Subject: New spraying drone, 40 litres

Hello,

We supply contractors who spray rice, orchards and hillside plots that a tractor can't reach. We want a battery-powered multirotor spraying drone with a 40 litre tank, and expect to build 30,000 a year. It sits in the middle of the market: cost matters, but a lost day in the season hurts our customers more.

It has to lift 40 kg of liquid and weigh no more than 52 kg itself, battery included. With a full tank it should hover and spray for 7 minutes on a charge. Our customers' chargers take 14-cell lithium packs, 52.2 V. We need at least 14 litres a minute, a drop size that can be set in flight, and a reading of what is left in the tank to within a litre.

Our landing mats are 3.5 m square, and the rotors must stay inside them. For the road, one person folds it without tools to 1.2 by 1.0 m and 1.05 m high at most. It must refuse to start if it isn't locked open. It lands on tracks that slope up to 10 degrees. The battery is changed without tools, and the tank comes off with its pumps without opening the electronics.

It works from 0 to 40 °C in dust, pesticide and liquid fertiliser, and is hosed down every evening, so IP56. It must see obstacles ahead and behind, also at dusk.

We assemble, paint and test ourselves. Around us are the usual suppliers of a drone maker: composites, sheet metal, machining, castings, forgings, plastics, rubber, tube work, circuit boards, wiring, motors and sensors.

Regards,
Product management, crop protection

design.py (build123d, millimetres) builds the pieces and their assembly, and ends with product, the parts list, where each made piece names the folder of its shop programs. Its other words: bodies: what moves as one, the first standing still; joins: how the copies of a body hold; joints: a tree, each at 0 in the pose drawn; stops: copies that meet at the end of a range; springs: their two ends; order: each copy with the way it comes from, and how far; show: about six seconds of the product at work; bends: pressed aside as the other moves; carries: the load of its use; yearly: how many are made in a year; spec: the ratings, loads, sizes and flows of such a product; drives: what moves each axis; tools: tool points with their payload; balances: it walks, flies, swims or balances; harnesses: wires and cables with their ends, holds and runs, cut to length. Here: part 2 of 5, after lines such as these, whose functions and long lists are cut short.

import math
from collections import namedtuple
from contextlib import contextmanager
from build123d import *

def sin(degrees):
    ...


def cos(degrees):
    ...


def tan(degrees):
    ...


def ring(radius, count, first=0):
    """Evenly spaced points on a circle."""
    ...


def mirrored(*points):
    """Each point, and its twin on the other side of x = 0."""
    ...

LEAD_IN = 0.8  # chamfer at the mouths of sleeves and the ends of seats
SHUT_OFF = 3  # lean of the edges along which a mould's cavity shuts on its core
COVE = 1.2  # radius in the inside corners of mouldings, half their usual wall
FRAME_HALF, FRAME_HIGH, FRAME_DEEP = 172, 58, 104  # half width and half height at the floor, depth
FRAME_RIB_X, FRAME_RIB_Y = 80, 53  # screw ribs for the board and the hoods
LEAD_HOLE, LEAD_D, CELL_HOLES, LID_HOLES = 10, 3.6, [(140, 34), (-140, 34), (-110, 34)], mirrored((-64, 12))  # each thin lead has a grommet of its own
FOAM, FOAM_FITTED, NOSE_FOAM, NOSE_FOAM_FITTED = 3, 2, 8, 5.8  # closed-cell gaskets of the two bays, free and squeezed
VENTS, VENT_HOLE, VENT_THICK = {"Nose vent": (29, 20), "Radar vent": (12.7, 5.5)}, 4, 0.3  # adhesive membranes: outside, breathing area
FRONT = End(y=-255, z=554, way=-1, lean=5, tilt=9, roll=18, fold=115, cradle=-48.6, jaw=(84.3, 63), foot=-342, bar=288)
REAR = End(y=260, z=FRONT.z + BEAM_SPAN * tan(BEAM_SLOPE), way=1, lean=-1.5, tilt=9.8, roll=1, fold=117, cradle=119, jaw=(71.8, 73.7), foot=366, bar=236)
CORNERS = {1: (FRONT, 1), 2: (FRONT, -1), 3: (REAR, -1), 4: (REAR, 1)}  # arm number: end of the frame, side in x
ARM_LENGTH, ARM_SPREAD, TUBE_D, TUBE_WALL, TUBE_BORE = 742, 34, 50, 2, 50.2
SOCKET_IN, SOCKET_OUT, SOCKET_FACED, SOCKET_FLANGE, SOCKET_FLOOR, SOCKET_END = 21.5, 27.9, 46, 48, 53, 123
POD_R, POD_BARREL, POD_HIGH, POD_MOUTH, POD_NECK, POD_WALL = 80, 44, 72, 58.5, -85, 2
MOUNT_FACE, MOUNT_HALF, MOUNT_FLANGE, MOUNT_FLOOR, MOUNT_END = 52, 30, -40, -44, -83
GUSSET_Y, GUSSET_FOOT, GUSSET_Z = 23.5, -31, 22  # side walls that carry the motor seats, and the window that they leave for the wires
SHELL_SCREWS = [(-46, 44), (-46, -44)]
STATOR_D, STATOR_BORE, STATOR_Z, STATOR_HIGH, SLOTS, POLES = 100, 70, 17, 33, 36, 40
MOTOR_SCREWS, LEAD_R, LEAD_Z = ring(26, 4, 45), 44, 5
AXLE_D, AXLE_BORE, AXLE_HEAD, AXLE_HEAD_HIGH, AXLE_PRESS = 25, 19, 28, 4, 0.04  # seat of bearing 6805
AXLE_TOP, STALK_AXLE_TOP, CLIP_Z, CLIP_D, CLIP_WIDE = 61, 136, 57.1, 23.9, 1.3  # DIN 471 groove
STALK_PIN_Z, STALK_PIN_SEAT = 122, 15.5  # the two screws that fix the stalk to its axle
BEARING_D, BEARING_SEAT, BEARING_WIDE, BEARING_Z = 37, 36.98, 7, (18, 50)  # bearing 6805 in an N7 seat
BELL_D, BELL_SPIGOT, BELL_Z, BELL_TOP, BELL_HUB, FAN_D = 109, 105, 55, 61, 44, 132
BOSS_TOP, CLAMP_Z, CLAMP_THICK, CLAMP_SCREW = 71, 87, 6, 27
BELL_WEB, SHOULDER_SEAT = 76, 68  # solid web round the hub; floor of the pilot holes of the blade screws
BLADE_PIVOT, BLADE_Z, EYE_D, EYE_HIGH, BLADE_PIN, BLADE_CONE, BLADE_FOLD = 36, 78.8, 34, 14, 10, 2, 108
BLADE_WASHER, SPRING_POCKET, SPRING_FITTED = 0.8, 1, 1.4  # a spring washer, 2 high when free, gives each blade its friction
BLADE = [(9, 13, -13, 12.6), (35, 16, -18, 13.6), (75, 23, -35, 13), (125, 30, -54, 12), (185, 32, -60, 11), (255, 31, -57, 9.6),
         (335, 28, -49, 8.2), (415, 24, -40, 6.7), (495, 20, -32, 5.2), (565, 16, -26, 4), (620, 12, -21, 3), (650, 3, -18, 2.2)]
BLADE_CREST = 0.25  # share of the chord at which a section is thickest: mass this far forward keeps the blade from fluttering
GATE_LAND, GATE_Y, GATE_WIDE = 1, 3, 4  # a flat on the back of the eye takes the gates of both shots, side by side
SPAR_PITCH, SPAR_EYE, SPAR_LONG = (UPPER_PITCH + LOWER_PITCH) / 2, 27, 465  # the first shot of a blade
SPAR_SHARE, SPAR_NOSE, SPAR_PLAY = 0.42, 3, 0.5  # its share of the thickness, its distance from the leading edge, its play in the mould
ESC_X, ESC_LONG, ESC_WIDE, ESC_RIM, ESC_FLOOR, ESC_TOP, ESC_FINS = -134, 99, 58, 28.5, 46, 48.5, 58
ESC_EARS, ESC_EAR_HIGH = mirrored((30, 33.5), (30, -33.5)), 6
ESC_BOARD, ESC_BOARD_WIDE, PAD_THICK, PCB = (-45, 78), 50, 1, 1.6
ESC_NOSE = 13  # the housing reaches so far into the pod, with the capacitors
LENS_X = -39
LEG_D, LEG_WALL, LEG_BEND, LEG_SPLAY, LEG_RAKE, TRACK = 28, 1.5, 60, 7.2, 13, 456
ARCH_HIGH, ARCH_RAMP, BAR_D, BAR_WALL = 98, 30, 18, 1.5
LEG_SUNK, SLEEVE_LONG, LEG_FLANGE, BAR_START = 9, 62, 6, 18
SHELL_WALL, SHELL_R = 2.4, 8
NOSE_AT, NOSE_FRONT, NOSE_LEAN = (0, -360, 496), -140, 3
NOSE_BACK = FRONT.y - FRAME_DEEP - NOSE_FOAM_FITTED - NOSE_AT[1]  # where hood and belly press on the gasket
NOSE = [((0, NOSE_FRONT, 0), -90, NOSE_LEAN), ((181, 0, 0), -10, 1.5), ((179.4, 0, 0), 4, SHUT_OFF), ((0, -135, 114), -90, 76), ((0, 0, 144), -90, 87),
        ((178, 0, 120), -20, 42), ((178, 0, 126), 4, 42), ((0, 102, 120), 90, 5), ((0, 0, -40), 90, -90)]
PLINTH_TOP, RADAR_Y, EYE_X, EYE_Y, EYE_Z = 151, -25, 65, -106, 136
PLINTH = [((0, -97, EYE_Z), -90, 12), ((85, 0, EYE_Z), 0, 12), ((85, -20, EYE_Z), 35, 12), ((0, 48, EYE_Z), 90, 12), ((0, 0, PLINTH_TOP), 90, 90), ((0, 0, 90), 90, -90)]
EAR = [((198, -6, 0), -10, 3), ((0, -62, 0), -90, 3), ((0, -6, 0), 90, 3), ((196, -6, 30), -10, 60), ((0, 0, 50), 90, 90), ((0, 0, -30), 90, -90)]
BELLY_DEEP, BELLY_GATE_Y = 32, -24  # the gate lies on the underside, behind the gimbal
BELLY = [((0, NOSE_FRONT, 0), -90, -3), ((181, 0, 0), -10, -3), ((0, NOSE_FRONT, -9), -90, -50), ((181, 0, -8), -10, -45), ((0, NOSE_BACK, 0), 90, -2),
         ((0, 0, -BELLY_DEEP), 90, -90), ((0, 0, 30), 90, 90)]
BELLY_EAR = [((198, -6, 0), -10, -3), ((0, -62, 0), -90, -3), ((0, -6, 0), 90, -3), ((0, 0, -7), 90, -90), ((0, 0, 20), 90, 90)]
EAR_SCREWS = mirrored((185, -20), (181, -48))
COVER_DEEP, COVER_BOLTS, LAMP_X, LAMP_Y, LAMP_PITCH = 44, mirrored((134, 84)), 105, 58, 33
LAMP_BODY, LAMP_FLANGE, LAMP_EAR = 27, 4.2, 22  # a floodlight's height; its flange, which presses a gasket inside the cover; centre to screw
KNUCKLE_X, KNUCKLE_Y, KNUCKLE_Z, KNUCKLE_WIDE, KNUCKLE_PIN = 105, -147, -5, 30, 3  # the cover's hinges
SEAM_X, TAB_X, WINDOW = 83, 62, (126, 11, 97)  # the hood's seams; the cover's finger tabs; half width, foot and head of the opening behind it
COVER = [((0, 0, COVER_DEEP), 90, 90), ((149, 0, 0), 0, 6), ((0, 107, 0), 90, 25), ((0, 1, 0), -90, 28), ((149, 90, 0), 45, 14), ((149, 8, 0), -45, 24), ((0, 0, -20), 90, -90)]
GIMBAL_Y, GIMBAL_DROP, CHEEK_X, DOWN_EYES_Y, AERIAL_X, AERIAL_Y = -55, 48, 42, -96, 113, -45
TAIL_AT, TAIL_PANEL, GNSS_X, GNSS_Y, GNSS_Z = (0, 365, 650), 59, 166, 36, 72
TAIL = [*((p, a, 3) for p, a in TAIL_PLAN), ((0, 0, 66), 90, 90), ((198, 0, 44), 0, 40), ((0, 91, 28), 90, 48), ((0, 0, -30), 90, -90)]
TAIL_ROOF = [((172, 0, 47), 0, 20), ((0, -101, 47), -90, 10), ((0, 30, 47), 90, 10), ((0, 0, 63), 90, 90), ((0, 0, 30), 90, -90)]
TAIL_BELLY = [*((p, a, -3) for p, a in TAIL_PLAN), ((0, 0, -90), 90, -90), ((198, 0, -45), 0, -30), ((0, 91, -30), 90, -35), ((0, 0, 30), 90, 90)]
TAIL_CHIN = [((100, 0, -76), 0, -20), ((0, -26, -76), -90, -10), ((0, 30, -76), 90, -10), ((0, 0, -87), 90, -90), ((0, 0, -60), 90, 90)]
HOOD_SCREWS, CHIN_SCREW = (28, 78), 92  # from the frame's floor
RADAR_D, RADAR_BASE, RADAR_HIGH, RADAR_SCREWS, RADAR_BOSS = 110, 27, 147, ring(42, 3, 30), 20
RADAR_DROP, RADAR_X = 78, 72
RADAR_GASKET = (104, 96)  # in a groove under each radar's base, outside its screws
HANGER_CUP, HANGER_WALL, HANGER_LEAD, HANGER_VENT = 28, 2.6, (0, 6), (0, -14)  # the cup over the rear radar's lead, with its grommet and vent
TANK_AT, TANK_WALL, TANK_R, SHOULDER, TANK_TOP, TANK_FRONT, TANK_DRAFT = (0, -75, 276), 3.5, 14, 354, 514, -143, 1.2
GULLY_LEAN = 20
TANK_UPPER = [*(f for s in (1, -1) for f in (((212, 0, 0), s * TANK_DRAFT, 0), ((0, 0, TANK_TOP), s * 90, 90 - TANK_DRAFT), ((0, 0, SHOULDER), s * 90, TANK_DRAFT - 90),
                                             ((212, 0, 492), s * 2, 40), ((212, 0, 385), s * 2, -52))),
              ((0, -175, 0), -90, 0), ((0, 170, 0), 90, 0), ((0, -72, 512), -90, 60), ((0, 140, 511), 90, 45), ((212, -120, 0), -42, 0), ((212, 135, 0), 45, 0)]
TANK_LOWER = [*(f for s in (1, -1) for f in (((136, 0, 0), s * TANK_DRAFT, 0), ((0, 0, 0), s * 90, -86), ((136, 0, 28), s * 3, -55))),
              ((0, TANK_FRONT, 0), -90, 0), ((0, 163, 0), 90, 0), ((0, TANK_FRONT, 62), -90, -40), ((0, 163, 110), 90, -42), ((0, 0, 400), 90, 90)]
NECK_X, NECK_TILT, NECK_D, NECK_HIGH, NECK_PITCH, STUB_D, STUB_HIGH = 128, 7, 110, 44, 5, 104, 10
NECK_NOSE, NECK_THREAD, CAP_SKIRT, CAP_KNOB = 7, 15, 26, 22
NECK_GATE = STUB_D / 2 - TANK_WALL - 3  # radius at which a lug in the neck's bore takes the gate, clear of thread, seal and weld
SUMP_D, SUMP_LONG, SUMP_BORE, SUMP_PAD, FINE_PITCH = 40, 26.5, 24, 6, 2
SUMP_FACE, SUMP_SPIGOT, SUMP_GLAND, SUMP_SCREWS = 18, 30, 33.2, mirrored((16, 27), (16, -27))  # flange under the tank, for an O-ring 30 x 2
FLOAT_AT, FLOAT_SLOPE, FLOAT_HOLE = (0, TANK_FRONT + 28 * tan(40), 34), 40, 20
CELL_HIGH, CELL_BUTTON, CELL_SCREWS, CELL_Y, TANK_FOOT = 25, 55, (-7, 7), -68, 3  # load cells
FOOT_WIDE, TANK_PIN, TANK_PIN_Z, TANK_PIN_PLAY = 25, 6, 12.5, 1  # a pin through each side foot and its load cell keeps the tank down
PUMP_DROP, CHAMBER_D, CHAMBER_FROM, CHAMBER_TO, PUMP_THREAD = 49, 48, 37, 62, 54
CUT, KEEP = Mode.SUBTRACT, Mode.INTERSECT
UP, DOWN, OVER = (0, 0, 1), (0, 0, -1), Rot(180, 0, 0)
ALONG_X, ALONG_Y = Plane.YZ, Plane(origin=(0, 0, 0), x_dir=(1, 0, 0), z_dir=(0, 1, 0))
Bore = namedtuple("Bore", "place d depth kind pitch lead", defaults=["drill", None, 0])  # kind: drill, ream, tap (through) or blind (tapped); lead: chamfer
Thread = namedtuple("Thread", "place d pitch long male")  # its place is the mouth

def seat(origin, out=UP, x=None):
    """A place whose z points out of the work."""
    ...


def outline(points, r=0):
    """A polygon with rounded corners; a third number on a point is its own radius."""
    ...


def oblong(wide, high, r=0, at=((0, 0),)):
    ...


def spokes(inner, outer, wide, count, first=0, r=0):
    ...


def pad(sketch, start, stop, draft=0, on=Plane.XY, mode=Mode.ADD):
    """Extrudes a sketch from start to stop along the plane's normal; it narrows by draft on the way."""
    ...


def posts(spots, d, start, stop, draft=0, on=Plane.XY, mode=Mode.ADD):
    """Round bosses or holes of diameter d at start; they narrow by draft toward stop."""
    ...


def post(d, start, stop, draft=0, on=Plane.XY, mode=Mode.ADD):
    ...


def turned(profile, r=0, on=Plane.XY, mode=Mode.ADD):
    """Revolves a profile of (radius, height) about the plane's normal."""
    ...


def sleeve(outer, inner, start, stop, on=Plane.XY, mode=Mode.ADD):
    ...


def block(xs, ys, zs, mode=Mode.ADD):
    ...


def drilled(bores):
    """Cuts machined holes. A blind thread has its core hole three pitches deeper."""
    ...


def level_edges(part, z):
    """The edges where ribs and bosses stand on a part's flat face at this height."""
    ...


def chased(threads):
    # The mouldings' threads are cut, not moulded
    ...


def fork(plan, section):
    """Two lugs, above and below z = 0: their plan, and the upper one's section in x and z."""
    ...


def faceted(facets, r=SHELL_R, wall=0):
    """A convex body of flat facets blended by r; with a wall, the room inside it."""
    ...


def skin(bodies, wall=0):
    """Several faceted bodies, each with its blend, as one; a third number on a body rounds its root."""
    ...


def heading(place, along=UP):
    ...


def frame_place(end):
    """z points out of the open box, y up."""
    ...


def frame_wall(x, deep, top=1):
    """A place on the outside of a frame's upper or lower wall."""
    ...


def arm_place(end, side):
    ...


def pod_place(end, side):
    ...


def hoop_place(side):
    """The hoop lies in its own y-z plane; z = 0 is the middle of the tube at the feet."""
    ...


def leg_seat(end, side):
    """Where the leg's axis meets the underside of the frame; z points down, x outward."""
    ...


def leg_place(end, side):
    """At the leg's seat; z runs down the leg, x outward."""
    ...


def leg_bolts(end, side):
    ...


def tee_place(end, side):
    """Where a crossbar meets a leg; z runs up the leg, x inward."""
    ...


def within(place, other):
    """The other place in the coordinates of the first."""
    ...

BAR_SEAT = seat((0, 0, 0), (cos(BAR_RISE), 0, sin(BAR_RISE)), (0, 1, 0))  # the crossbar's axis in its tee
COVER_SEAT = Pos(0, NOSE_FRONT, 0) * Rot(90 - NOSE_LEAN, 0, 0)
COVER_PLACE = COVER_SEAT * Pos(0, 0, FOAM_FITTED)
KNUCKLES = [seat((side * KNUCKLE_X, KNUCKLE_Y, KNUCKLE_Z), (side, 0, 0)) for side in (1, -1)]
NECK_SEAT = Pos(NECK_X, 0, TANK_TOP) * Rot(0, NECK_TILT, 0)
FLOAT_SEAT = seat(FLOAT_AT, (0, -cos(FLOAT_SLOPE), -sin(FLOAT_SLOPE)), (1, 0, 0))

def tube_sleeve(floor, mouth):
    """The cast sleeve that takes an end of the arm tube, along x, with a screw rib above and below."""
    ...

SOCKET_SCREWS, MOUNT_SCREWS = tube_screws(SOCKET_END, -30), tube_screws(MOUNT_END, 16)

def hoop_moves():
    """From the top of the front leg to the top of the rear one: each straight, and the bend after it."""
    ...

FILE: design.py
HOOP_START = within(hoop_place(1), leg_place(FRONT, 1) * Pos(0, 0, LEG_SUNK))
LEG_BOLT = Pos(0, 0, 42) * Location(ALONG_X)  # across a leg socket
TEE_SCREW = Pos(0, 0, 30) * Location(ALONG_X)  # across the crossbar's end


def bores_landing_hoop():
    """The pilot holes of the tees are drilled for both sides, so one hoop serves both."""
    bores = [Bore(within(hoop_place(1), leg_place(end, 1) * LEG_BOLT * Pos(0, 0, LEG_D / 2)), 6.6, LEG_D) for end in (FRONT, REAR)]
    return bores + [Bore(within(hoop_place(side), tee_place(end, side) * Location(ALONG_Y) * Pos(0, 0, LEG_D / 2)), 3.3, 4) for end, side in CORNERS.values()]


def make_landing_hoop():
    with BuildPart() as part:
        with BuildLine() as path:
            at, ahead = HOOP_START.position, heading(HOOP_START)
            for straight, bend in hoop_moves():
                at = Line(at, at + ahead * straight) @ 1
                if bend:
                    chord = ahead.rotate(Axis.X, bend / 2) * 2 * LEG_BEND * sin(abs(bend) / 2)
                    TangentArc(at, at + chord, tangent=ahead)
                    at, ahead = at + chord, ahead.rotate(Axis.X, bend)
        with BuildSketch(Plane(HOOP_START)):
            Circle(LEG_D / 2)
            Circle(LEG_D / 2 - LEG_WALL, mode=CUT)
        sweep(path=path.wire())
        drilled(bores_landing_hoop())
    return part.part


def blank_leg_socket(side):
    """The front socket of this side, which is also the rear one of the other side."""
    face = within(leg_place(FRONT, side), leg_seat(FRONT, side))
    rise = LEG_FLANGE / heading(face).Z
    with BuildPart() as part:
        post(LEG_D + 7, SLEEVE_LONG, -10, -0.8)
        pad(oblong(LEG_D + 10, 13, 1.5), SLEEVE_LONG, -10, -0.6)
        split(bisect_by=Plane(face))
        loft([face * oblong(72, 72, 14, [(-13, side)]), Pos(0, 0, rise) * face * oblong(71.4, 71.4, 13.7, [(-13, side)])], ruled=True)
        add(Solid.extrude(face * oblong(3, 10, 0.5, [(-48, side)]).face(), (0, 0, 2.5)))  # land for the gate
        post(LEG_D - 0.6, SLEEVE_LONG, LEG_SUNK, 1.3, mode=CUT)
        post(LEG_D + 0.2 + 2 * LEAD_IN, SLEEVE_LONG, SLEEVE_LONG - 2, 45, mode=CUT)
        post(21, LEG_SUNK, -10, 3, mode=CUT)
    return part.part


def bores_leg_socket(side):
    here = leg_place(FRONT, side)
    return [Bore(LEG_BOLT * Pos(0, 0, LEG_D / 2 + 5.3), 6.6, LEG_D + 11), *(Bore(within(here, bolt) * OVER, 6.6, LEG_FLANGE) for bolt in leg_bolts(FRONT, side))]


def make_leg_socket(side):
    with BuildPart() as part:
        add(blank_leg_socket(side))
        post(LEG_D + 0.2, SLEEVE_LONG, LEG_SUNK, mode=CUT)
        drilled(bores_leg_socket(side))
    return part.part


def blank_crossbar_tee():
    """A collar on the leg, with a gusseted socket for the crossbar."""
    with BuildPart() as part:
        turned([(0, -31), (LEG_D / 2 + 3, -30.5), (LEG_D / 2 + 3.3, 0), (LEG_D / 2 + 3, 30.5), (0, 31)])
        turned([(0, 0), (BAR_D / 2 + 2.5, 0), (BAR_D / 2 + 2.5, 42), (0, 42.3)], on=BAR_SEAT)
        fillet(part.edges(Select.NEW), 1.5)
        with BuildPart() as gusset:
            pad(outline([(15, -29), (40, -5), (38, 15), (15, 29)]), -1.5, 1.5, on=Plane.XZ)
            fillet(gusset.edges().filter_by(Plane.XZ).filter_by_position(Axis.X, 20, 30), 1.4)
        fillet(part.edges(Select.NEW), 1)
        posts([(0, 0)], 9, BAR_D / 2 + 4, 6, -1, on=BAR_SEAT * TEE_SCREW)
        posts([(0, 0)], 9, LEG_D / 2 + 4, 10, -1, on=ALONG_Y)
        add([core for core, _ in tee_cores()], mode=CUT)
        post(4.5, 0, 20, -0.5, on=BAR_SEAT * TEE_SCREW, mode=CUT)
        post(4.5, 0, 20, -0.5, on=ALONG_Y, mode=CUT)
    return part.part


def tee_cores():
    """The two halves of the leg's bore, and as much of the slanting socket as a straight core can form; each with the way that it opens."""
    r = LEG_D / 2 + 0.1
    ovals = [Wire([Edge.make_ellipse(wide, high, Plane((x, 0, z), (0, 1, 0), (1, 0, 0)))]) for x, z, wide, high in ((16, 3.4, 7.6, 7), (44, 4.85, 8.8, 8.75), (100, 4.85, 10, 10))]
    return [*((Solid.make_cone(r, r + 70 * tan(0.5), 70, Plane(seat((0, 0, 0), way))), way) for way in (UP, DOWN)), (Solid.make_loft(ovals, True), (1, 0, 0))]


def bores_crossbar_tee():
    return [Bore(BAR_SEAT * Pos(0, 0, 42.3), BAR_D + 0.2, 34)]


def make_crossbar_tee():
    with BuildPart() as part:
        add(blank_crossbar_tee())
        drilled(bores_crossbar_tee())
    return part.part


def bar_place(end):
    return Pos(0, tee_place(end, 1).position.Y, end.bar)


def bar_half(end):
    return tee_place(end, 1).position.X - BAR_START - 0.5


HANGER_X = (RADAR_X + 8, RADAR_X - RADAR_HIGH + 5.6)  # screws of the rear radar's hangers


def bores_crossbar(end):
    bores = [Bore(within(bar_place(end), tee_place(end, side) * BAR_SEAT * TEE_SCREW * Pos(0, 0, BAR_D / 2)), 3.3, 4) for side in (1, -1)]
    return bores + [Bore(Pos(x, 0, BAR_D / 2), 3.3, 4) for x in HANGER_X if end is REAR]


def make_crossbar(end):
    with BuildPart() as part:
        sleeve(BAR_D, BAR_D - 2 * BAR_WALL, -bar_half(end), bar_half(end), on=ALONG_X)
        drilled(bores_crossbar(end))
    return part.part


# ---- Arms, motors and rotors

TUBE_LONG = ARM_LENGTH + MOUNT_FLOOR - SOCKET_FLOOR


def make_arm_tube(end, side):
    """Roll-wrapped carbon tube, bought cut and drilled; its holes set the roll of the pod."""
    pod = within(arm_place(end, side), pod_place(end, side))
    with BuildPart() as part:
        sleeve(TUBE_D, TUBE_D - 2 * TUBE_WALL, SOCKET_FLOOR, SOCKET_FLOOR + TUBE_LONG, on=ALONG_X)
        drilled([Bore(screw, 5.3, 12) for screw in SOCKET_SCREWS + [pod * s for s in MOUNT_SCREWS]])
    return part.part


def blank_motor_mount():
    x, y, face = MOUNT_FLANGE, MOTOR_SCREWS[0][1], MOUNT_FACE
    with BuildPart() as part:
        pad(oblong(2 * MOUNT_HALF, 2 * face + 3, 2), x, MOUNT_FLOOR, 1, on=ALONG_X)
        add(fork([(x, -28), (28, -27, 11), (28, 27, 11), (x, 28)], [(x, face - 4.5), (29, face - 3), (29, face + 0.3), (x, face + 1.2)]))
        for side in (1, -1):
            rib = [(x, y - 4.5), (24, y - 3.7, 3), (24, GUSSET_Y - 0.6, 3), (x, GUSSET_Y + 0.2)]
            add(fork([(p[0], side * p[1], *p[2:]) for p in rib[::side]], [(x, face - 8.2), (25, face - 7.5), (25, face - 1), (x, face - 1)]))
            with BuildPart():
                pad(oblong(4.6, 2 * face - 2, 0, [(side * GUSSET_Y, 0)]), x, 20, 1, on=ALONG_X)
                window = [(GUSSET_FOOT, GUSSET_Z, 12), (21, face - 6)]
                pad(outline(window + [(p[0], -p[1], *p[2:]) for p in reversed(window)]), -40, 40, on=Plane.XZ, mode=CUT)
            pad(oblong(14, 8, 1.5, [(side * (MOUNT_HALF - 7), z) for _, z in SHELL_SCREWS]), x, -51, 1, on=ALONG_X)
            pad(oblong(4, 2 * face - 2, 1, [(side * 10.5, 0)]), x, -58, 1.5, on=ALONG_X)
        tube_sleeve(MOUNT_FLOOR, MOUNT_END)
        post(45, MOUNT_FLOOR, x, 4, on=ALONG_X, mode=CUT)
    return part.part


def bores_motor_mount():
    sides = [turn * seat((x, MOUNT_HALF, z), (0, 1, 0)) for turn in (Location(), OVER) for x, z in SHELL_SCREWS]
    return [*(Bore(screw, 5, 8, "tap") for screw in MOUNT_SCREWS), *(Bore(screw, 4, 9, "blind") for screw in sides)]


def make_motor_mount():
    with BuildPart() as part:
        add(blank_motor_mount())
        for up in (1, -1):
            block((-60, 40), (-40, 40), (up * MOUNT_FACE, up * 70), CUT)
            post(AXLE_HEAD + 0.1, up * MOUNT_FACE, up * 44, mode=CUT)
            posts(MOTOR_SCREWS, 5, up * MOUNT_FACE, up * 44, mode=CUT)
        post(TUBE_BORE, MOUNT_FLOOR, MOUNT_END, on=ALONG_X, mode=CUT)
        drilled(bores_motor_mount())
    return part.part


def pod_skin(wall=0):
    """The pod's barrel and cones, with the neck that reaches the speed controllers."""
    r, shoulder, mouth = POD_R - wall, POD_BARREL - wall / 3, POD_MOUTH - wall / cos(38)
    half = [(r, shoulder, 9 - wall), (0, shoulder + (POD_HIGH - shoulder) * r / (r - mouth))]
    with BuildPart() as part:
        turned(half + [(p[0], -p[1], *p[2:]) for p in reversed(half)], on=Rot(0, 0, -90))
        neck = [(-11, 34.2 - wall, 9), (ESC_FINS - wall, 33 - wall, 9 - wall), (ESC_FINS - wall, wall - 33, 9 - wall), (-11, wall - 34.2, 9)]
        pad(outline(neck), -30, POD_NECK - 4, on=ALONG_X)
        fillet(part.edges(Select.NEW), POD_WALL / 2 + wall)
        if wall:  # a short bore blunts the edge of each mouth
            post(2 * POD_MOUTH - 2.6, -POD_HIGH - 4, POD_HIGH + 4)
        split(bisect_by=Plane((POD_NECK, 0, 0), z_dir=(cos(SHUT_OFF), -sin(SHUT_OFF), 0)))
    return part.part


def pod_envelope():
    with BuildPart() as part:
        add(pod_skin())
        pad(oblong(3 * POD_R, 2 * POD_HIGH - 1), 0, POD_R + 5, 0.6, on=ALONG_Y, mode=KEEP)
    return part.part


def make_pod_shell():
    """One half of the pod; the other is the same piece turned over."""
    wells = [(x, -z) for x, z in SHELL_SCREWS]
    with BuildPart() as part:
        add(pod_envelope())
        with BuildPart(mode=CUT) as room:
            add(pod_skin(POD_WALL))
            posts(wells, 12, MOUNT_HALF, POD_R, -0.6, on=ALONG_Y, mode=CUT)
            fillet(room.edges(Select.NEW), COVE / 2)
        posts(wells, 8.6, MOUNT_HALF + 2, POD_R, -0.6, on=ALONG_Y, mode=CUT)
        posts(wells, 4.5, MOUNT_HALF, POD_R, -1, on=ALONG_Y, mode=CUT)
    return part.part


def blank_motor_base():
    r, seat_r = BELL_D / 2 - 0.5, STATOR_BORE / 2
    with BuildPart() as part:
        turned([(11.4, 0), (r, 0), (r - 0.3, 9), (r - 2.2, 9), (r - 2.6, 2.5, 1), (seat_r + 2.2, 2.5, 1), (seat_r + 1.7, STATOR_Z + 0.4), (seat_r + 0.9, STATOR_Z + 0.4),
                (seat_r + 0.4, STATOR_Z + STATOR_HIGH), (seat_r - 1.8, STATOR_Z + STATOR_HIGH), (seat_r - 2.9, 4, 1), (16.8, 4, 1), (16.3, 16), (14.3, 16),
                (14.2, BEARING_Z[0] + 0.4), (12.1, BEARING_Z[0] + 0.4)])
        pad(spokes(LEAD_R - 5.5, LEAD_R + 6, 22, 6, 30, 4), 0, 2.6, -4, mode=CUT)  # cooling air comes in, and the leads go out
        posts(MOTOR_SCREWS, 5.5, 0, 4, -3, mode=CUT)
    return part.part


def make_motor_base():
    with BuildPart() as part:
        add(blank_motor_base())
        r, top = (STATOR_BORE - 0.04) / 2, STATOR_Z + STATOR_HIGH
        turned([(r, STATOR_Z), (r + 5, STATOR_Z), (r + 5, top), (r - LEAD_IN, top), (r, top - LEAD_IN)], mode=CUT)
        post(32, BEARING_Z[0], 30, mode=CUT)
        post(AXLE_D, 0, 30, mode=CUT)
    return part.part


def axle_profile(top):
    r, press = AXLE_D / 2, (AXLE_D + AXLE_PRESS) / 2
    return [(r - 0.5, top), (r, top - 0.5), (r, BEARING_Z[0] - 1), (press, BEARING_Z[0] - 2), (press, 0), (AXLE_HEAD / 2, 0), (AXLE_HEAD / 2, -AXLE_HEAD_HIGH)]


def bores_stalk_axle():
    return [Bore(seat((0, side * AXLE_D / 2, STALK_PIN_Z), (0, side, 0)), 3, 3.5, "tap") for side in (1, -1)]


def make_axle(top):
    """The standing, hollow axle of a motor. The long one carries the atomizer's stalk."""
    with BuildPart() as part:
        turned([(AXLE_BORE / 2, top), *axle_profile(top), (AXLE_BORE / 2, -AXLE_HEAD_HIGH)])
        sleeve(AXLE_HEAD, CLIP_D, CLIP_Z, CLIP_Z + CLIP_WIDE, mode=CUT)
        if top == STALK_AXLE_TOP:
            drilled(bores_stalk_axle())
    return part.part


BLADE_PIVOTS, CLAMP_SCREWS = mirrored((BLADE_PIVOT, 0)), [(0, CLAMP_SCREW), (0, -CLAMP_SCREW)]


def blank_motor_bell():
    """A spoked wheel: bearing hub, rim with the magnet ring's spigot, and two bosses for the blades. The web leads their pull round the bearing."""
    hub, spigot, low = BELL_HUB / 2, BELL_SPIGOT / 2, BEARING_Z[0]
    with BuildPart() as part:
        pad(spokes(hub - 2, spigot - 1, 6, 8), BELL_Z, BELL_TOP, 3)
        turned([(16.6, low), (hub - 0.5, low), (hub, BELL_Z, 2), (BELL_WEB / 2, BELL_Z), (BELL_WEB / 2 - 0.3, BELL_TOP), (16.2, BELL_TOP), (15.7, BELL_Z)])
        turned([(spigot - 2.6, BELL_Z - 4), (spigot + 0.4, BELL_Z - 4), (spigot + 0.6, BELL_Z), (FAN_D / 2, BELL_Z), (FAN_D / 2 - 0.1, BELL_Z + 2),
                (spigot - 2.8, BELL_Z + 2), (spigot - 3, BELL_Z)])
        pad(spokes(hub, spigot - 1, 20, 2), BELL_Z, BELL_TOP, 3)
        posts(BLADE_PIVOTS, 19, BELL_Z, BOSS_TOP + 0.5, 2)
        posts(BLADE_PIVOTS, 5.8, BOSS_TOP + 0.5, BELL_Z, 3, mode=CUT)
        posts(CLAMP_SCREWS, 9, BELL_Z, BELL_Z - 3, 3)
    return part.part


def bores_motor_bell():
    """A blade screw's shoulder stands in a pilot hole, so that its thread carries no shear."""
    pilots = [Bore(Pos(*spot, BOSS_TOP), BLADE_PIN, BOSS_TOP - SHOULDER_SEAT) for spot in BLADE_PIVOTS]
    return pilots + [*(Bore(Pos(*spot, SHOULDER_SEAT), 8, SHOULDER_SEAT - BELL_Z, "tap") for spot in BLADE_PIVOTS), *(Bore(Pos(*spot, BELL_TOP), 5, 9, "tap") for spot in CLAMP_SCREWS)]


def make_motor_bell():
    with BuildPart() as part:
        add(blank_motor_bell())
        post(BEARING_SEAT - 3, 0, 70, mode=CUT)
        post(BEARING_SEAT, 0, BEARING_Z[0] + BEARING_WIDE, mode=CUT)
        post(BEARING_SEAT, BEARING_Z[1], 70, mode=CUT)
        post(BEARING_SEAT + 1, BEARING_Z[0], BEARING_Z[0] + 1, 45, mode=CUT)
        post(BEARING_SEAT + 1, BELL_TOP, BELL_TOP - 1, 45, mode=CUT)
        sleeve(BELL_SPIGOT + 6, BELL_SPIGOT - 0.04, BELL_Z - 5, BELL_Z, mode=CUT)
        post(FAN_D, BOSS_TOP, BOSS_TOP + 2, mode=CUT)
        drilled(bores_motor_bell())
    return part.part


def make_fan_cover():
    """Closes the bell; its vanes throw the cooling air out at the rim."""
    with BuildPart() as part:
        post(FAN_D, 0, 2, 2)
        pad(spokes(BELL_D / 2, FAN_D / 2 - 0.5, 1.4, 24, 7.5), 0, BELL_Z + 2 - BELL_TOP, 1)
        post(AXLE_D + 2, 0, 2, 2, mode=CUT)
        posts(BLADE_PIVOTS, 19.2, 0, 2, 2, mode=CUT)
        posts(CLAMP_SCREWS, 11.1, 0, 2, 2, mode=CUT)
    return part.part


def blank_blade_clamp():
    reach = BLADE_PIVOT + 15
    with BuildPart() as part:
        half = [(reach, 12, 11), (17, 21, 8), (6, CLAMP_SCREW + 8, 5), (-6, CLAMP_SCREW + 8, 5), (-17, 21, 8), (-reach, 12, 11)]
        pad(outline(half + [(-x, -y, r) for x, y, r in half]), 0, CLAMP_THICK, 8)
        posts(CLAMP_SCREWS, 14, 0, BELL_TOP + 2 - CLAMP_Z, 1.5)
        posts(CLAMP_SCREWS, 10.7, BELL_TOP + 2 - CLAMP_Z, BELL_TOP - CLAMP_Z, 3)  # through the fan cover, so that metal bears on metal
        posts(CLAMP_SCREWS, 5.5, CLAMP_THICK, BELL_TOP - CLAMP_Z, -1.5, mode=CUT)
        posts(BLADE_PIVOTS, 21, 0, SPRING_POCKET, 10, mode=CUT)
        post(AXLE_D + 5, 0, CLAMP_THICK, 4, mode=CUT)
    return part.part


def bores_blade_clamp():
    return [Bore(Pos(*spot, CLAMP_THICK), BLADE_PIN + 0.05, CLAMP_THICK, "ream", lead=0.4) for spot in BLADE_PIVOTS]


def make_blade_clamp():
    with BuildPart() as part:
        add(blank_blade_clamp())
        drilled(bores_blade_clamp())
    return part.part


def camber_point(row, pitch, hand, share, side=0):
    """A point of a blade section, at a share of the chord behind the leading edge: on the camber line, or (side 1, -1) on the upper or lower face."""
    x, lead, trail, thick = row
    grown = min(1, (x - BLADE[0][0]) / 110)  # twist and camber grow out of the flat root
    y = lead + (trail - lead) * share
    rise = grown * (y * pitch / (2 * math.pi * max(x + BLADE_PIVOT, 160)) + 0.14 * (lead - trail) * share * (1 - share))
    half = math.sqrt(abs(share)) * ((thick / 2 / math.sqrt(BLADE_CREST) - 0.5) * (abs(1 - share) / (1 - BLADE_CREST)) ** 1.5 + 0.5)
    return Vector(x, hand * y, rise + (x - BLADE[0][0]) * tan(BLADE_CONE) + side * half)


def aerofoil(face_point):
    """A section from its leading edge (0) to a narrow land (1); face_point gives the points of its upper (1) and lower (-1) face."""
    knots = [k / 6 for k in range(7)]
    upper, lower = (Edge.make_spline([face_point(t, side) for t in knots], parameters=knots) for side in (1, -1))
    return Face(Wire([upper, Edge.make_line(upper @ 1, lower @ 1), lower]))


def blade_section(row, pitch, hand):
    return aerofoil(lambda t, side: camber_point(row, pitch, hand, t * t, side))


def spar_section(row, hand):
    """An oval on the camber line, as far back as the blade is thick."""
    _, lead, trail, thick = row
    first, last = SPAR_NOSE / (lead - trail), 0.35 + 0.027 * thick
    return aerofoil(lambda t, side: camber_point(row, SPAR_PITCH, hand, first + (last - first) * t * t) + Vector(0, 0, side * SPAR_SHARE * thick / 2 * sin(155 * t)))


def blade_eye(d, high):
    for up in (1, -1):
        post(d, 0, up * high / 2, 2, on=Rot(0, 0, 90 + 90 * up))


def gate_land():
    for up in (1, -1):
        pad(oblong(4, 16, 0, [(GATE_LAND - EYE_D / 2 - 2, 0)]), 0, up * EYE_HIGH / 2, -0.6, mode=CUT)


def blade_form(pitch, hand):
    """About its pivot, thrust along z. Hand 1 turns anticlockwise seen from above."""
    with BuildPart() as part:
        loft([blade_section(row, pitch, hand) for row in BLADE])
        blade_eye(EYE_D, EYE_HIGH)
        gate_land()
        pivot_hole()
    return part.part


def spar_form(hand):
    # A blade is too thick for one shot, so it is moulded over a spar of the same nylon
    with BuildPart() as part:
        loft([spar_section(row, hand) for row in BLADE])
        split(bisect_by=ALONG_X.offset(SPAR_LONG), keep=Keep.BOTTOM)
        blade_eye(SPAR_EYE, SPAR_SHARE * EYE_HIGH)
        for up in (1, -1):  # a tail brings its gate out to the back of the blade's eye
            pad(oblong(EYE_D - SPAR_EYE, GATE_WIDE + 0.4, 0, [(-SPAR_EYE / 2 - 1, hand * GATE_Y)]), 0, up * 2.4, 0.6)
        for row in BLADE[3:8:2]:  # pointed fins keep it off the walls of the blade's mould
            middle, top = (camber_point(row, SPAR_PITCH, hand, row[1] / (row[1] - row[2]), side) for side in (0, 1))
            high = top.Z - middle.Z - SPAR_PLAY
            pad(outline([(-5, 0), (-0.5, -high), (0.5, -high), (5, 0), (0.5, high), (-0.5, high)]), -0.8, 0.8, on=Pos(middle) * Location(Plane.XZ))
    return part.part


def pivot_hole():
    for up in (1, -1):
        post(BLADE_PIN + 0.2, 0, up * EYE_HIGH / 2, -0.5, mode=CUT)


def make_blade_spar(hand):
    with BuildPart() as part:
        add(spar_form(hand))
        gate_land()
        pivot_hole()
    return part.part


def make_blade(pitch, hand):
    with BuildPart() as part:
        add(blade_form(pitch, hand))
        add(spar_form(hand), mode=CUT)
    return part.part


def controller_plan(wall=0, r=4):
    return oblong(ESC_LONG + ESC_NOSE - 2 * wall, ESC_WIDE - 2 * wall, r, [(ESC_NOSE / 2, 0)])


def controller_skin():
    with BuildPart() as part:
        pad(controller_plan(), ESC_RIM, ESC_TOP, 1.5)
        split(bisect_by=Plane((ESC_LONG / 2 + ESC_NOSE - 0.4, 0, ESC_RIM), z_dir=(-cos(SHUT_OFF), 0, -sin(SHUT_OFF))))
    return part.part


def blank_controller_housing():
    with BuildPart() as part:
        add(controller_skin())
        pad(oblong(10, 2 * ESC_EARS[0][1] + 10, 4.9, mirrored((ESC_EARS[0][0], 0))), ESC_RIM, ESC_RIM + ESC_EAR_HIGH, 2)
        pad(oblong(2.6, ESC_WIDE - 3, 1, [(-26 + 5.9 * k, 0) for k in range(13)]), ESC_TOP, ESC_FINS, 3)
        pad(controller_plan(2.5, 2), ESC_RIM, ESC_FLOOR, 2.3, mode=CUT)
        pad(oblong(20, ESC_WIDE - 5, 0, [(ESC_LONG / 2 + ESC_NOSE, 0)]), ESC_RIM, ESC_FLOOR, 2.3, mode=CUT)  # the board's tab passes into the pod
        pad(oblong(8, 26, 2, [(LENS_X, 0)]), ESC_FLOOR, ESC_TOP, 5, mode=CUT)
    return part.part


def bores_controller_housing():
    """The two housings of an arm are screwed to each other: each has two plain ears and two tapped ones."""
    return [Bore(Pos(x, y, ESC_RIM) * OVER, *((4.5, ESC_EAR_HIGH) if y > 0 else (4, ESC_EAR_HIGH, "tap"))) for x, y in ESC_EARS]


def make_controller_housing():
    with BuildPart() as part:
        add(blank_controller_housing())
        drilled(bores_controller_housing())
    return part.part

def make_controller_saddle():
    """The controller's lid. Its ribs sit on the arm tube, and its skirts meet those of the other saddle over it."""
    end, under = ESC_LONG / 2 + ESC_NOSE, ESC_RIM - 2.4
    with BuildPart() as part:
        pad(controller_plan(-4), ESC_RIM, under)
        pad(oblong(ESC_LONG - 6, ESC_WIDE + 4, 2), under, 0.4, 0.6)
        for long, middles in ((57.8, [(0, 0)]), (13.2, mirrored((37.7, 0)))):  # the bays between four ribs
            pad(oblong(long, ESC_WIDE - 4.6, 2, middles), under, 0, -0.6, mode=CUT)
        fillet(level_edges(part, under), 1)
        pad(controller_plan(), ESC_RIM, 0, 0.6, mode=KEEP)
        post(TUBE_D, -ESC_LONG, ESC_LONG, on=ALONG_X, mode=CUT)
        pad(oblong(ESC_NOSE + 1, 28, 1, [(end - ESC_NOSE / 2 - 2, 0)]), ESC_RIM, ESC_RIM + 1.8, 3)  # arch over the motor mount's sleeve
        pad(oblong(2, ESC_BOARD_WIDE + 1, 0.5, [(end - 2, 0)]), ESC_RIM, ESC_FLOOR - PAD_THICK - PCB - 0.3, 0.6)  # dam for the potting
        fillet(level_edges(part, ESC_RIM), COVE / 2)
        turned([(0, ESC_LONG / 2), (TUBE_D / 2 + 4, ESC_LONG / 2, COVE), (TUBE_D / 2 + 4, end + 1), (0, end + 1)], on=ALONG_X, mode=CUT)
    return part.part


def make_lamp_lens():
    with BuildPart() as part:
        pad(oblong(18, ESC_WIDE - 4, 3.5), 0, ESC_FINS - ESC_TOP, 3)
        fillet(part.edges().group_by(Axis.Z)[-1], 2)
        with BuildPart(mode=CUT) as hollow:
            pad(oblong(14, ESC_WIDE - 8, 1.5), 0, ESC_FINS - ESC_TOP - 2, 3)
            fillet(hollow.edges().group_by(Axis.Z)[-1], 1)
    return part.part


# ---- Nose and tail

NOSE_HOOD, NOSE_BELLY = [(NOSE, SHELL_R), (PLINTH, 5, COVE), (EAR, 6, COVE)], [(BELLY, SHELL_R), (BELLY_EAR, 6)]
TAIL_HOOD, TAIL_PAN = [(TAIL, SHELL_R), (TAIL_ROOF, 6, COVE)], [(TAIL_BELLY, SHELL_R), (TAIL_CHIN, 6, COVE)]
EYE_SCREWS, EYE_SEAT = mirrored((45, -44)), 137
GIMBAL_SCREWS, DOWN_EYE_SCREWS = [(28, 0), (-38, 0)], mirrored((32, DOWN_EYES_Y))
RADAR_SEAT = Pos(0, RADAR_Y, PLINTH_TOP) * Rot(0, 0, 180)
BROW = Pos(*NOSE[3][0]) * Rot(90 - NOSE[3][2], 0, 0)  # the sloping facet over the cover


def hood_screws(end):
    """Where a hood is screwed to the top of its frame, in the hood's coordinates."""
    here = Pos(*(NOSE_AT if end is FRONT else TAIL_AT))
    return [within(here, frame_place(end) * frame_wall(x, deep)) for x in (FRAME_RIB_X, -FRAME_RIB_X) for deep in HOOD_SCREWS]


def chin_screws():
    return [within(Pos(*TAIL_AT), frame_place(REAR) * frame_wall(x, CHIN_SCREW, -1)) for x in (FRAME_RIB_X, -FRAME_RIB_X)]


def shell_room(bodies, wells=()):
    """The room inside a shell, less the wells of its screws."""
    with BuildPart() as room:
        add(skin(bodies, SHELL_WALL))
        for well in wells:
            post(12.6, 0, 40, -3, on=well, mode=CUT)
            fillet(room.edges(Select.NEW), COVE)
    return room.part


def sink_wells(wells):
    for well in wells:
        post(12.6, 0, 8, -3, on=well)
        post(9, SHELL_WALL, 50, -3, on=well, mode=CUT)
        post(4.5, 0, SHELL_WALL, -3, on=well, mode=CUT)


def eye_hole(x):
    return Solid.make_cone(8.8, 8.6, 18, Plane((x, EYE_Y - 1, EYE_Z), z_dir=(0, 1, 0)))


def cover_window():
    """The opening behind the nose cover, as the slide forms it."""
    half, foot, head = WINDOW
    with BuildPart() as part:
        pad(oblong(2 * half, head - foot, 12, [(0, (head + foot) / 2)]), -NOSE_FRONT - 12, 200, -1, on=Plane.XZ)
    return part.part


def make_nose_hood():
    over_frame = FRONT.z + FRAME_HIGH + 3.5 - NOSE_AT[2]
    back = NOSE_BACK - 0.2  # with its draft, the rear edge squeezes the gasket by 25 to 39%
    with BuildPart() as part:
        add(skin(NOSE_HOOD))
        posts(mirrored((EYE_X, -EYE_Z)), 22, EYE_Y, -93, -1, on=ALONG_Y)
        with BuildPart(mode=CUT) as room:
            add(shell_room(NOSE_HOOD, hood_screws(FRONT)))
            posts(EAR_SCREWS, 5.8, 0, 50, -0.5, mode=CUT)
            fillet(room.edges(Select.NEW), COVE / 2)
            posts(EYE_SCREWS, 6.2, EYE_SEAT, PLINTH_TOP, -1, mode=CUT)
            fillet(room.edges(Select.NEW), COVE)
            for x, y in COVER_BOLTS:  # pads for the cover's inserts
                pad(outline([(x - 6, y - 7), (x + 6, y - 7), (x + 7, y + 40), (x - 7, y + 40)]), 0, -4.2, on=COVER_SEAT, mode=CUT)
            pad(oblong(400, 2.8, 0, [(0, back - 1.4)]), over_frame - 4, PLINTH_TOP, -0.5, mode=CUT)  # bulkhead over the frame's rim
            fillet(room.edges(Select.NEW).filter_by_position(Axis.Z, over_frame - 3.9, PLINTH_TOP), COVE)
            with BuildPart():  # the gasket's seat stays flat up to the side walls
                add(skin(NOSE_HOOD, SHELL_WALL))
                pad(oblong(400, 4, 0, [(0, back + 2)]), over_frame - 4, over_frame + 3, 0.6, mode=KEEP)
        split(bisect_by=Plane.XY)
        pad(outline([(back, -1), (120, -1), (120, over_frame), (back + 1.1, over_frame)]), -200, 200, on=ALONG_X, mode=CUT)
        add(cover_window(), mode=CUT)
        pad(oblong(1.2, 36, 0, mirrored((SEAM_X, 16))), -0.6, 2, -20, on=BROW, mode=CUT)
        posts(COVER_BOLTS, 5, 0, -6, on=COVER_SEAT, mode=CUT)
        add([eye_hole(EYE_X), eye_hole(-EYE_X)], mode=CUT)
        sink_wells(hood_screws(FRONT))
        posts(EAR_SCREWS, 2.5, 0, 24, 0.5, mode=CUT)
        posts(EYE_SCREWS, 2.4, EYE_SEAT, EYE_SEAT + 11, 0.5, mode=CUT)
        posts(RADAR_SCREWS, 4.5, 1, -4, -1, on=RADAR_SEAT, mode=CUT)
        post(26, 1, -4, -1, on=RADAR_SEAT, mode=CUT)
    return part.part


BELLY_LEADS = {"camera": (62, GIMBAL_Y - 4), "gimbal": (62, GIMBAL_Y + 14)}
BELLY_VENT = (-72, GIMBAL_Y)  # the bay and its barometer breathe here


def blank_nose_belly():
    floor, rim = SHELL_WALL - BELLY_DEEP, -FOAM_FITTED
    pilots = [(x, y + GIMBAL_Y) for x, y in GIMBAL_SCREWS] + DOWN_EYE_SCREWS
    with BuildPart() as part:
        add(skin(NOSE_BELLY))
        with BuildPart():
            pad(oblong(KNUCKLE_WIDE, 16, 0, mirrored((KNUCKLE_X, KNUCKLE_Y + 4.5))), rim, 2 * KNUCKLE_Z - rim, 0.6)
            fillet(edges().filter_by(Axis.X).group_by(Axis.Z)[0].group_by(Axis.Y)[0], 2.8)
            pad(oblong(KNUCKLE_WIDE - 6, 2.6, 1, mirrored((KNUCKLE_X, NOSE_FRONT - 1.6))), rim, KNUCKLE_Z - 0.6, 1, mode=CUT)
        add(shell_room(NOSE_BELLY), mode=CUT)
        split(bisect_by=Plane.XY.offset(rim), keep=Keep.BOTTOM)
        posts(EAR_SCREWS, 7, 0, -6, -1)
        posts(EAR_SCREWS, 3.3, -7, 0, -1, mode=CUT)
        posts(pilots, 6.2, floor + 9, floor - 1, -1)
        posts(pilots, 2.2, -BELLY_DEEP, floor + 9, -0.5, mode=CUT)
        posts(mirrored((AERIAL_X, AERIAL_Y)), 8.4, -BELLY_DEEP, floor, -1, mode=CUT)
        posts([(0, DOWN_EYES_Y), *BELLY_LEADS.values()], LEAD_HOLE, -BELLY_DEEP, floor, -1, mode=CUT)
        posts(ring(7, 5), VENT_HOLE, -BELLY_DEEP, floor, -1, on=Pos(*BELLY_VENT), mode=CUT)
    return part.part


def bores_nose_belly():
    return [Bore(knuckle * Pos(0, 0, KNUCKLE_WIDE / 2), KNUCKLE_PIN - 0.1, KNUCKLE_WIDE) for knuckle in KNUCKLES]


def make_nose_belly():
    with BuildPart() as part:
        add(blank_nose_belly())
        drilled(bores_nose_belly())
    return part.part


def belly_gasket():
    """Between hood and belly. Its ends turn in along the backs of the ears, and butt on the nose gasket."""
    end, back = FRAME_HALF + 3, NOSE_BACK - 1.2
    plan = [(197.7, back, 4), (188, -62, 6), (170, -62), (156.3, NOSE_FRONT, SHELL_R)]
    room = [(end, 0), (end, back - 4.2), (192.5, back - 4.2, 1), (184.4, -57.8, 2), (166.5, -57.8, 3), (152.8, NOSE_FRONT + 4.2, 4)]
    outer, inner = (outline(half + [(-p[0], *p[1:]) for p in reversed(half)]) for half in (plan, room))
    return outer - inner


def cover_gasket():
    outer, inner = ([(141 - w / 2.4, 1 + w), (149 - w, 9 + w / 2.4), (149 - w, 90 - w / 2.4), (132 - w / 2.4, 107 - w)] for w in (0, 4))
    return outline(outer + [(-x, y) for x, y in reversed(outer)], 6) - outline(inner + [(-x, y) for x, y in reversed(inner)], 2)


def lamp_outline(out=0):
    """A floodlight's body, or an outline so much further out."""
    return oblong(LAMP_PITCH + LAMP_BODY + 2 * out, LAMP_BODY + 2 * out, 13 + out)


def lamp_gasket():
    return lamp_outline(LAMP_FLANGE) - lamp_outline(0.2)


def blank_nose_cover():
    wells = [Pos(*spot) for spot in COVER_BOLTS]
    with BuildPart() as part:
        add(faceted(COVER, 6))
        with BuildPart(mode=CUT):
            add(faceted(COVER, 6, SHELL_WALL))
            posts(COVER_BOLTS, 12.4, 0, 60, -0.6, mode=CUT)
            posts(LAMP_SCREWS, 6.2, LAMP_SEAT, COVER_DEEP, -1, mode=CUT)
        split(bisect_by=Plane.XY)
        pad(oblong(14, 9, 1.5, mirrored((TAB_X, 109.5))), 0, 2.4, 0.6)
        hinge = within(COVER_PLACE, KNUCKLES[0]).position
        cheeks = mirrored(*((KNUCKLE_X + side * (KNUCKLE_WIDE / 2 + 2.3), hinge.Y + 4.5) for side in (1, -1)))
        pad(oblong(3.6, 17, 1, cheeks), 0, hinge.Z + 4, 0.6)
        posts(COVER_BOLTS, 9, 0, -FOAM_FITTED, 1)  # they set the gasket's squeeze
        for well in wells:
            post(8.6, SHELL_WALL, 60, -0.6, on=well, mode=CUT)
            post(4.5, -FOAM_FITTED, SHELL_WALL, -1, on=well, mode=CUT)
        posts(LAMP_SCREWS, 2.4, LAMP_SEAT, COVER_DEEP - 2, 0.5, mode=CUT)
        pad(oblong(LAMP_PITCH + 28, 28, 13, mirrored((LAMP_X, LAMP_Y))), COVER_DEEP + 1, COVER_DEEP - 4, -1, mode=CUT)
    return part.part


def bores_nose_cover():
    return [Bore(within(COVER_PLACE, knuckle * Pos(0, 0, KNUCKLE_WIDE / 2 + 4.1)), KNUCKLE_PIN + 0.3, KNUCKLE_WIDE + 8.2) for knuckle in KNUCKLES]


def make_nose_cover():
    with BuildPart() as part:
        add(blank_nose_cover())
        drilled(bores_nose_cover())
    return part.part


LAMP_SEAT, LAMP_SCREWS = COVER_DEEP - 13, mirrored((LAMP_X, LAMP_Y + LAMP_EAR), (LAMP_X, LAMP_Y - LAMP_EAR))
LAMP_WALL = COVER_DEEP - SHELL_WALL - LAMP_SEAT  # from a floodlight's seat to the inside of the cover


def frame_notch(high):
    """What a tail shell leaves open toward its frame."""
    way = math.copysign(1, high)
    pad(outline([(FRAME_HALF + 8, -way), (FRAME_HALF + 6.5, high), (-FRAME_HALF - 6.5, high), (-FRAME_HALF - 8, -way)]), 130, -9, on=Plane.XZ, mode=CUT)


def tail_hood_skin(wall=0):
    r, top = 25 - wall, GNSS_Z - wall
    with BuildPart() as part:
        add(shell_room(TAIL_HOOD, hood_screws(REAR)) if wall else skin(TAIL_HOOD))
        valley = [(58 + wall / 3, TAIL_PANEL - wall, COVE + wall), (72 + wall / 3, 70 - wall)]
        pad(outline(valley + [(-p[0], *p[1:]) for p in reversed(valley)]), -120, 120, on=Plane.XZ, mode=CUT)
        if wall:
            fillet(part.edges(Select.NEW), COVE)
        for spot in mirrored((GNSS_X, GNSS_Y)):
            turned([(0, 25), (r + (top - 25) * tan(4), 25), (r, top, COVE if wall else 2 * COVE), (0, top)], on=Pos(*spot))
            fillet(part.edges(Select.NEW), COVE + wall)
    return part.part


def make_tail_hood():
    with BuildPart() as part:
        add(tail_hood_skin())
        add(tail_hood_skin(SHELL_WALL), mode=CUT)
        split(bisect_by=Plane.XY)
        frame_notch(REAR.z + FRAME_HIGH + 3.5 - TAIL_AT[2])
        sink_wells(hood_screws(REAR))
        posts(mirrored((GNSS_X, GNSS_Y)), 16, GNSS_Z + 1, GNSS_Z - 4, -1, mode=CUT)
        posts(mirrored((GNSS_X + 15, GNSS_Y), (GNSS_X - 15, GNSS_Y)), 3.4, GNSS_Z + 1, GNSS_Z - 4, -1, mode=CUT)
    return part.part


def make_tail_belly():
    with BuildPart() as part:
        add(skin(TAIL_PAN))
        add(shell_room(TAIL_PAN, chin_screws()), mode=CUT)
        split(bisect_by=Plane.XY, keep=Keep.BOTTOM)
        frame_notch(REAR.z - FRAME_HIGH - 3.5 - TAIL_AT[2])
        sink_wells(chin_screws())
        pad(oblong(3, 22, 1.4, [(9 * k, 28) for k in range(-5, 6)]), -91, -86, -2, mode=CUT)  # vents and drain
    return part.part


# ---- Radars


def blank_radar_base():
    r, outer, inner, roof = RADAR_D / 2, RADAR_GASKET[0] / 2 + 0.7, RADAR_GASKET[1] / 2 - 0.7, FOAM_FITTED + 2.5
    groove = [(inner - 0.2, 0), (inner, FOAM_FITTED, 0.5), (outer, FOAM_FITTED, 0.5), (outer + 0.2, 0)]
    with BuildPart() as part:
        turned([(12, 0), *groove, (r + 0.8, 0), (r, RADAR_BASE), (r - 2.2, RADAR_BASE), (r - 3, roof, 2), (inner - 1.5, roof), (inner - 3.5, 2.5), (12.2, 2.5)])
        posts(RADAR_SCREWS, 7.6, RADAR_BOSS, 1, -1.5)
    return part.part


def bores_radar_base():
    return [Bore(Pos(*spot) * OVER, 4, RADAR_BOSS, "tap") for spot in RADAR_SCREWS]


def radar_gasket():
    outer, inner = RADAR_GASKET
    return Circle(outer / 2) - Circle(inner / 2)


def make_radar_base():
    with BuildPart() as part:
        add(blank_radar_base())
        drilled(bores_radar_base())
    return part.part


RADOME_HIGH, RADOME_DRAFT = RADAR_HIGH - RADAR_BASE, 1.2


def make_radome():
    r, top = RADAR_D / 2, RADAR_D / 2 - RADOME_HIGH * tan(RADOME_DRAFT)
    with BuildPart() as part:
        turned([(r, 0), (top, RADOME_HIGH, 6), (0, RADOME_HIGH), (0, RADOME_HIGH - 3), (top - 3, RADOME_HIGH - 3, 3), (r - 3.6, 0), (r - 3.55, -3), (r - 2.5, -3), (r - 2.35, 0)])
    return part.part


def hanger_plate(r, start, stop):
    """A plate from a round seat up to an eye on the crossbar."""
    post(2 * r, start, stop, 1)
    pad(outline([(-30, 30), (30, 30), (9, RADAR_DROP), (-9, RADAR_DROP)]), start, stop, 1)
    posts([(0, RADAR_DROP)], BAR_D + 7, start, start + 16, 0.6)
    pad(oblong(9, 6, 1, [(0, RADAR_DROP + BAR_D / 2 + 1.1)]), start, start + 16, 0.6)
    posts([(0, RADAR_DROP)], BAR_D + 0.2, start, start + 16, -0.5, mode=CUT)


def bores_radar_hanger():
    return [Bore(seat((0, RADAR_DROP + BAR_D / 2 + 4, 8), (0, 1, 0)), 4.5, 6)]


def blank_radar_hanger():
    """Carries the rear radar's base; its cup covers the lead."""
    floor = HANGER_CUP - HANGER_WALL
    with BuildPart() as part:
        hanger_plate(RADAR_D / 2, 0, 3)
        turned([(0, 0), (33, 0), (32, HANGER_CUP, 5), (0, HANGER_CUP)])
        fillet(level_edges(part, 3), 1.5)
        turned([(0, -1), (36, -1), (36, 0), (30.4, 0, 4), (29.5, floor, 2.5), (0, floor)], mode=CUT)
        posts(RADAR_SCREWS, 4.5, 0, 3, -1, mode=CUT)
        for spot, d in ((HANGER_LEAD, LEAD_HOLE), (HANGER_VENT, VENT_HOLE)):
            posts([spot], d, HANGER_CUP, floor - 0.4, -1, mode=CUT)
    return part.part


def blank_radar_collar():
    """Holds the free end of the rear radome."""
    r = RADAR_D / 2 - RADOME_HIGH * tan(RADOME_DRAFT) + 0.2
    with BuildPart() as part:
        hanger_plate(r + 2, 0, 2.4)
        turned([(r - 3, 0), (r + 3, 0), (r + 2.6, 14), (r + 0.3, 14), (r, 2.4, COVE), (r - 3, 2.4)])
        neck = part.faces().filter_by(Plane.XY).sort_by_distance((0, (r + RADAR_DROP) / 2 - 5, 2.4))[0]
        fillet(neck.edges().filter_by(GeomType.LINE, reverse=True), COVE)
        turned([(0, 1), (14, 1), (14, 0), (11, 0, COVE), (10, -11, 3), (0, -11)])
        turned([(0, 3), (14, 3), (14, 2.4), (8.8, 2.4, COVE + 2.4), (7.8, -8.6, COVE), (0, -8.6)], mode=CUT)
    return part.part


def make_hanger(blank):
    with BuildPart() as part:
        add(blank())
        drilled(bores_radar_hanger())
    return part.part


# ---- Tank and spray circuit


def tank_skin(wall=0, neck=STUB_HIGH):
    with BuildPart() as part:
        add(faceted(TANK_UPPER, TANK_R, wall))
        add(faceted(TANK_LOWER, TANK_R, wall))
        fillet(part.edges(Select.NEW), 3 + wall)
        post(STUB_D - 2 * wall, -25, neck + wall, on=NECK_SEAT)
        fillet(part.edges(Select.NEW), 2 + wall)
        turned([(0, 20), (SUMP_D / 2 + 29 - wall / cos(45), 20), (SUMP_D / 2 + 3 - wall * tan(22.5), wall - SUMP_PAD + 0.1, 6.5 - wall), (0, wall - SUMP_PAD - 0.5)], on=Rot(0, 0, 90))
        fillet(part.edges(Select.NEW), 2 + wall)
        floor = TANK_TOP - 14 - wall
        valley = outline([(-44 - wall / 3, floor, 14 + wall), (44 + wall / 3, floor, 14 + wall), (68 + wall / 3, floor + 18), (-68 - wall / 3, floor + 18)])
        for way in (1, -1):
            pad(valley, 0, way * 190, -TANK_DRAFT, on=Plane.XZ, mode=CUT)
        gully = outline([(-30 - wall / 3, wall, 14 + wall), (30 + wall / 3, wall, 14 + wall), (110 + wall / 3, wall - 50), (-110 - wall / 3, wall - 50)])
        pad(gully, -25, 170, on=Pos(0, -175, SHOULDER + 30) * Rot(-GULLY_LEAN, 0, 0), mode=CUT)  # the valley runs on down the front, and fades out there
    return part.part


def bores_tank():
    return [Bore(Pos(0, 0, -SUMP_PAD - 0.5) * OVER, SUMP_BORE, 5), Bore(FLOAT_SEAT, FLOAT_HOLE, 5)]


def make_tank():
    with BuildPart() as part:
        add(tank_skin())
        add(tank_skin(TANK_WALL), mode=CUT)
        drilled(bores_tank())
    return part.part


def blank_tank_foot():
    # Welded under the shoulder: it spreads the load, its socket sits on a load cell's button, and its cheeks straddle the cell
    low, half = TANK_PIN_Z - CELL_HIGH - 7, FOOT_WIDE / 2
    with BuildPart() as part:
        pad(oblong(50, FOOT_WIDE + 0.2, 8), TANK_FOOT, 0, 2)
        turned([(8.7, 0), (10.7, 0), (10.6, -3), (9.4, -3)])
        with BuildPart():
            pad(oblong(22, FOOT_WIDE - 0.1, 1), 0, low, 0.6)
            gap = [(8.7, 0), (8.9, low + 3), (half - 1.4, low)]
            pad(outline(gap + [(-y, z) for y, z in reversed(gap)]), -20, 20, on=ALONG_X, mode=CUT)
    return part.part


def bores_tank_foot():
    return [Bore(seat((0, FOOT_WIDE / 2, TANK_PIN_Z - CELL_HIGH), (0, 1, 0)), TANK_PIN + 0.1, FOOT_WIDE)]


def make_tank_foot():
    with BuildPart() as part:
        add(blank_tank_foot())
        drilled(bores_tank_foot())
    return part.part


THREADS = {
    "Filler neck": [Thread(Pos(0, 0, NECK_HIGH - NECK_NOSE), NECK_D, NECK_PITCH, NECK_THREAD, True)],
    "Filler cap": [Thread(Pos(0, 0, -CAP_SKIRT) * OVER, NECK_D, NECK_PITCH, CAP_SKIRT - 7, False)],
    "Pump body": [Thread(Pos(0, 0, -22) * OVER, SUMP_D, FINE_PITCH, 10, False),
                  *(Thread(seat((side * CHAMBER_TO, 0, 0), (side, 0, 0)), PUMP_THREAD, FINE_PITCH, 9, True) for side in (1, -1))],
    "Strainer cap": [Thread(Pos(0, 0, 12), SUMP_D, FINE_PITCH, 9, True)],
    "Pump nut": [Thread(Pos(0, 0, -14) * OVER, PUMP_THREAD, FINE_PITCH, 11, False)],
}


def make_threaded(piece, blank):
    with BuildPart() as part:
        add(blank())
        chased(THREADS[piece])
    return part.part


def blank_filler_neck():
    # A piece of its own, hot-plate welded onto the tank's stub in a jig
    r, stub, nose, low = NECK_D / 2, STUB_D / 2, NECK_HIGH - NECK_NOSE, NECK_HIGH - NECK_NOSE - NECK_THREAD
    with BuildPart() as part:
        turned([(stub - TANK_WALL, STUB_HIGH), (stub, STUB_HIGH), (stub + 0.15, low), (r + 0.05, low), (r - 0.1, nose), (stub, nose), (stub - 0.1, NECK_HIGH),
                (stub - TANK_WALL + 0.5, NECK_HIGH)])
        pad(oblong(8, 8, 2, [(0, NECK_GATE + 1.5)]), STUB_HIGH, STUB_HIGH + TANK_WALL, 1)
    return part.part


def sump_flange(r):
    """The outline of the flange between tank and pumps, r outside its screws."""
    x, y = SUMP_SCREWS[0]
    return oblong(2 * (x + r), 2 * (y + r), r)


def make_sump_spud():
    # Hot-plate welded under the tank in a jig, its pilot in the outlet; the pump body is screwed to its four bosses
    pilot, spigot, gland, plate = SUMP_BORE / 2 - 0.1, SUMP_SPIGOT / 2, SUMP_GLAND / 2 - 0.15, -SUMP_PAD - 3.4
    with BuildPart() as part:
        pad(sump_flange(7), -SUMP_PAD, plate, 1)
        posts(SUMP_SCREWS, 9.6, -SUMP_FACE, plate, -1)
        turned([(0, 0), (pilot - 0.06, 0), (pilot, -SUMP_PAD - 0.2), (gland + 0.15, plate), (gland, -SUMP_FACE - 3.2), (spigot, -SUMP_FACE - 3.2),
                (spigot - 0.04, 1 - SUMP_LONG), (spigot - 0.6, -SUMP_LONG), (0, -SUMP_LONG)])
        turned([(0, 0), (pilot - 2.2, 0), (pilot - 2, plate, 1), (spigot - 2.6, plate, 1), (spigot - 2.4, -SUMP_LONG), (0, -SUMP_LONG)], mode=CUT)
        posts(SUMP_SCREWS, 3.2, -SUMP_FACE, -SUMP_PAD - 1.8, 0.5, mode=CUT)
    return part.part


def blank_filler_cap():
    """Its origin is the face that presses on the seal; air comes in through the lobed knob, past an umbrella valve."""
    r, core, top = NECK_D / 2, (NECK_D - NECK_PITCH) / 2, CAP_KNOB
    with BuildPart() as part:
        turned([(core + 0.12, -CAP_SKIRT), (r + 3.4, -CAP_SKIRT), (r + 3.1, 3, 2), (32, 3, 1), (31, top, 3), (2, top), (2.1, top - 3), (28.2, top - 3, 1.5), (29, 0, 2), (core - 0.12, 0, 0.5)])
        pad(spokes(30, 34.5, 12, 8, 0, 2), 3, top - 3, 1)
        pad(spokes(r + 2, r + 5, 2.4, 20, 9, 1), -CAP_SKIRT, 0, 1)
        with BuildPart():
            pad(spokes(r + 0.3, r + 7.5, 11, 4, 0, 1), -CAP_SKIRT, 13, 0.6)
            pad(spokes(r + 3.45, r + 12, 6.2, 4), -CAP_SKIRT, 14, -0.6, mode=CUT)
        pad(spokes(r - 14, r - 1, 3, 2, 20, 1), 3, 12, 2)
        posts(ring(7, 4), 4, top, top - 3, -2, mode=CUT)
    return part.part
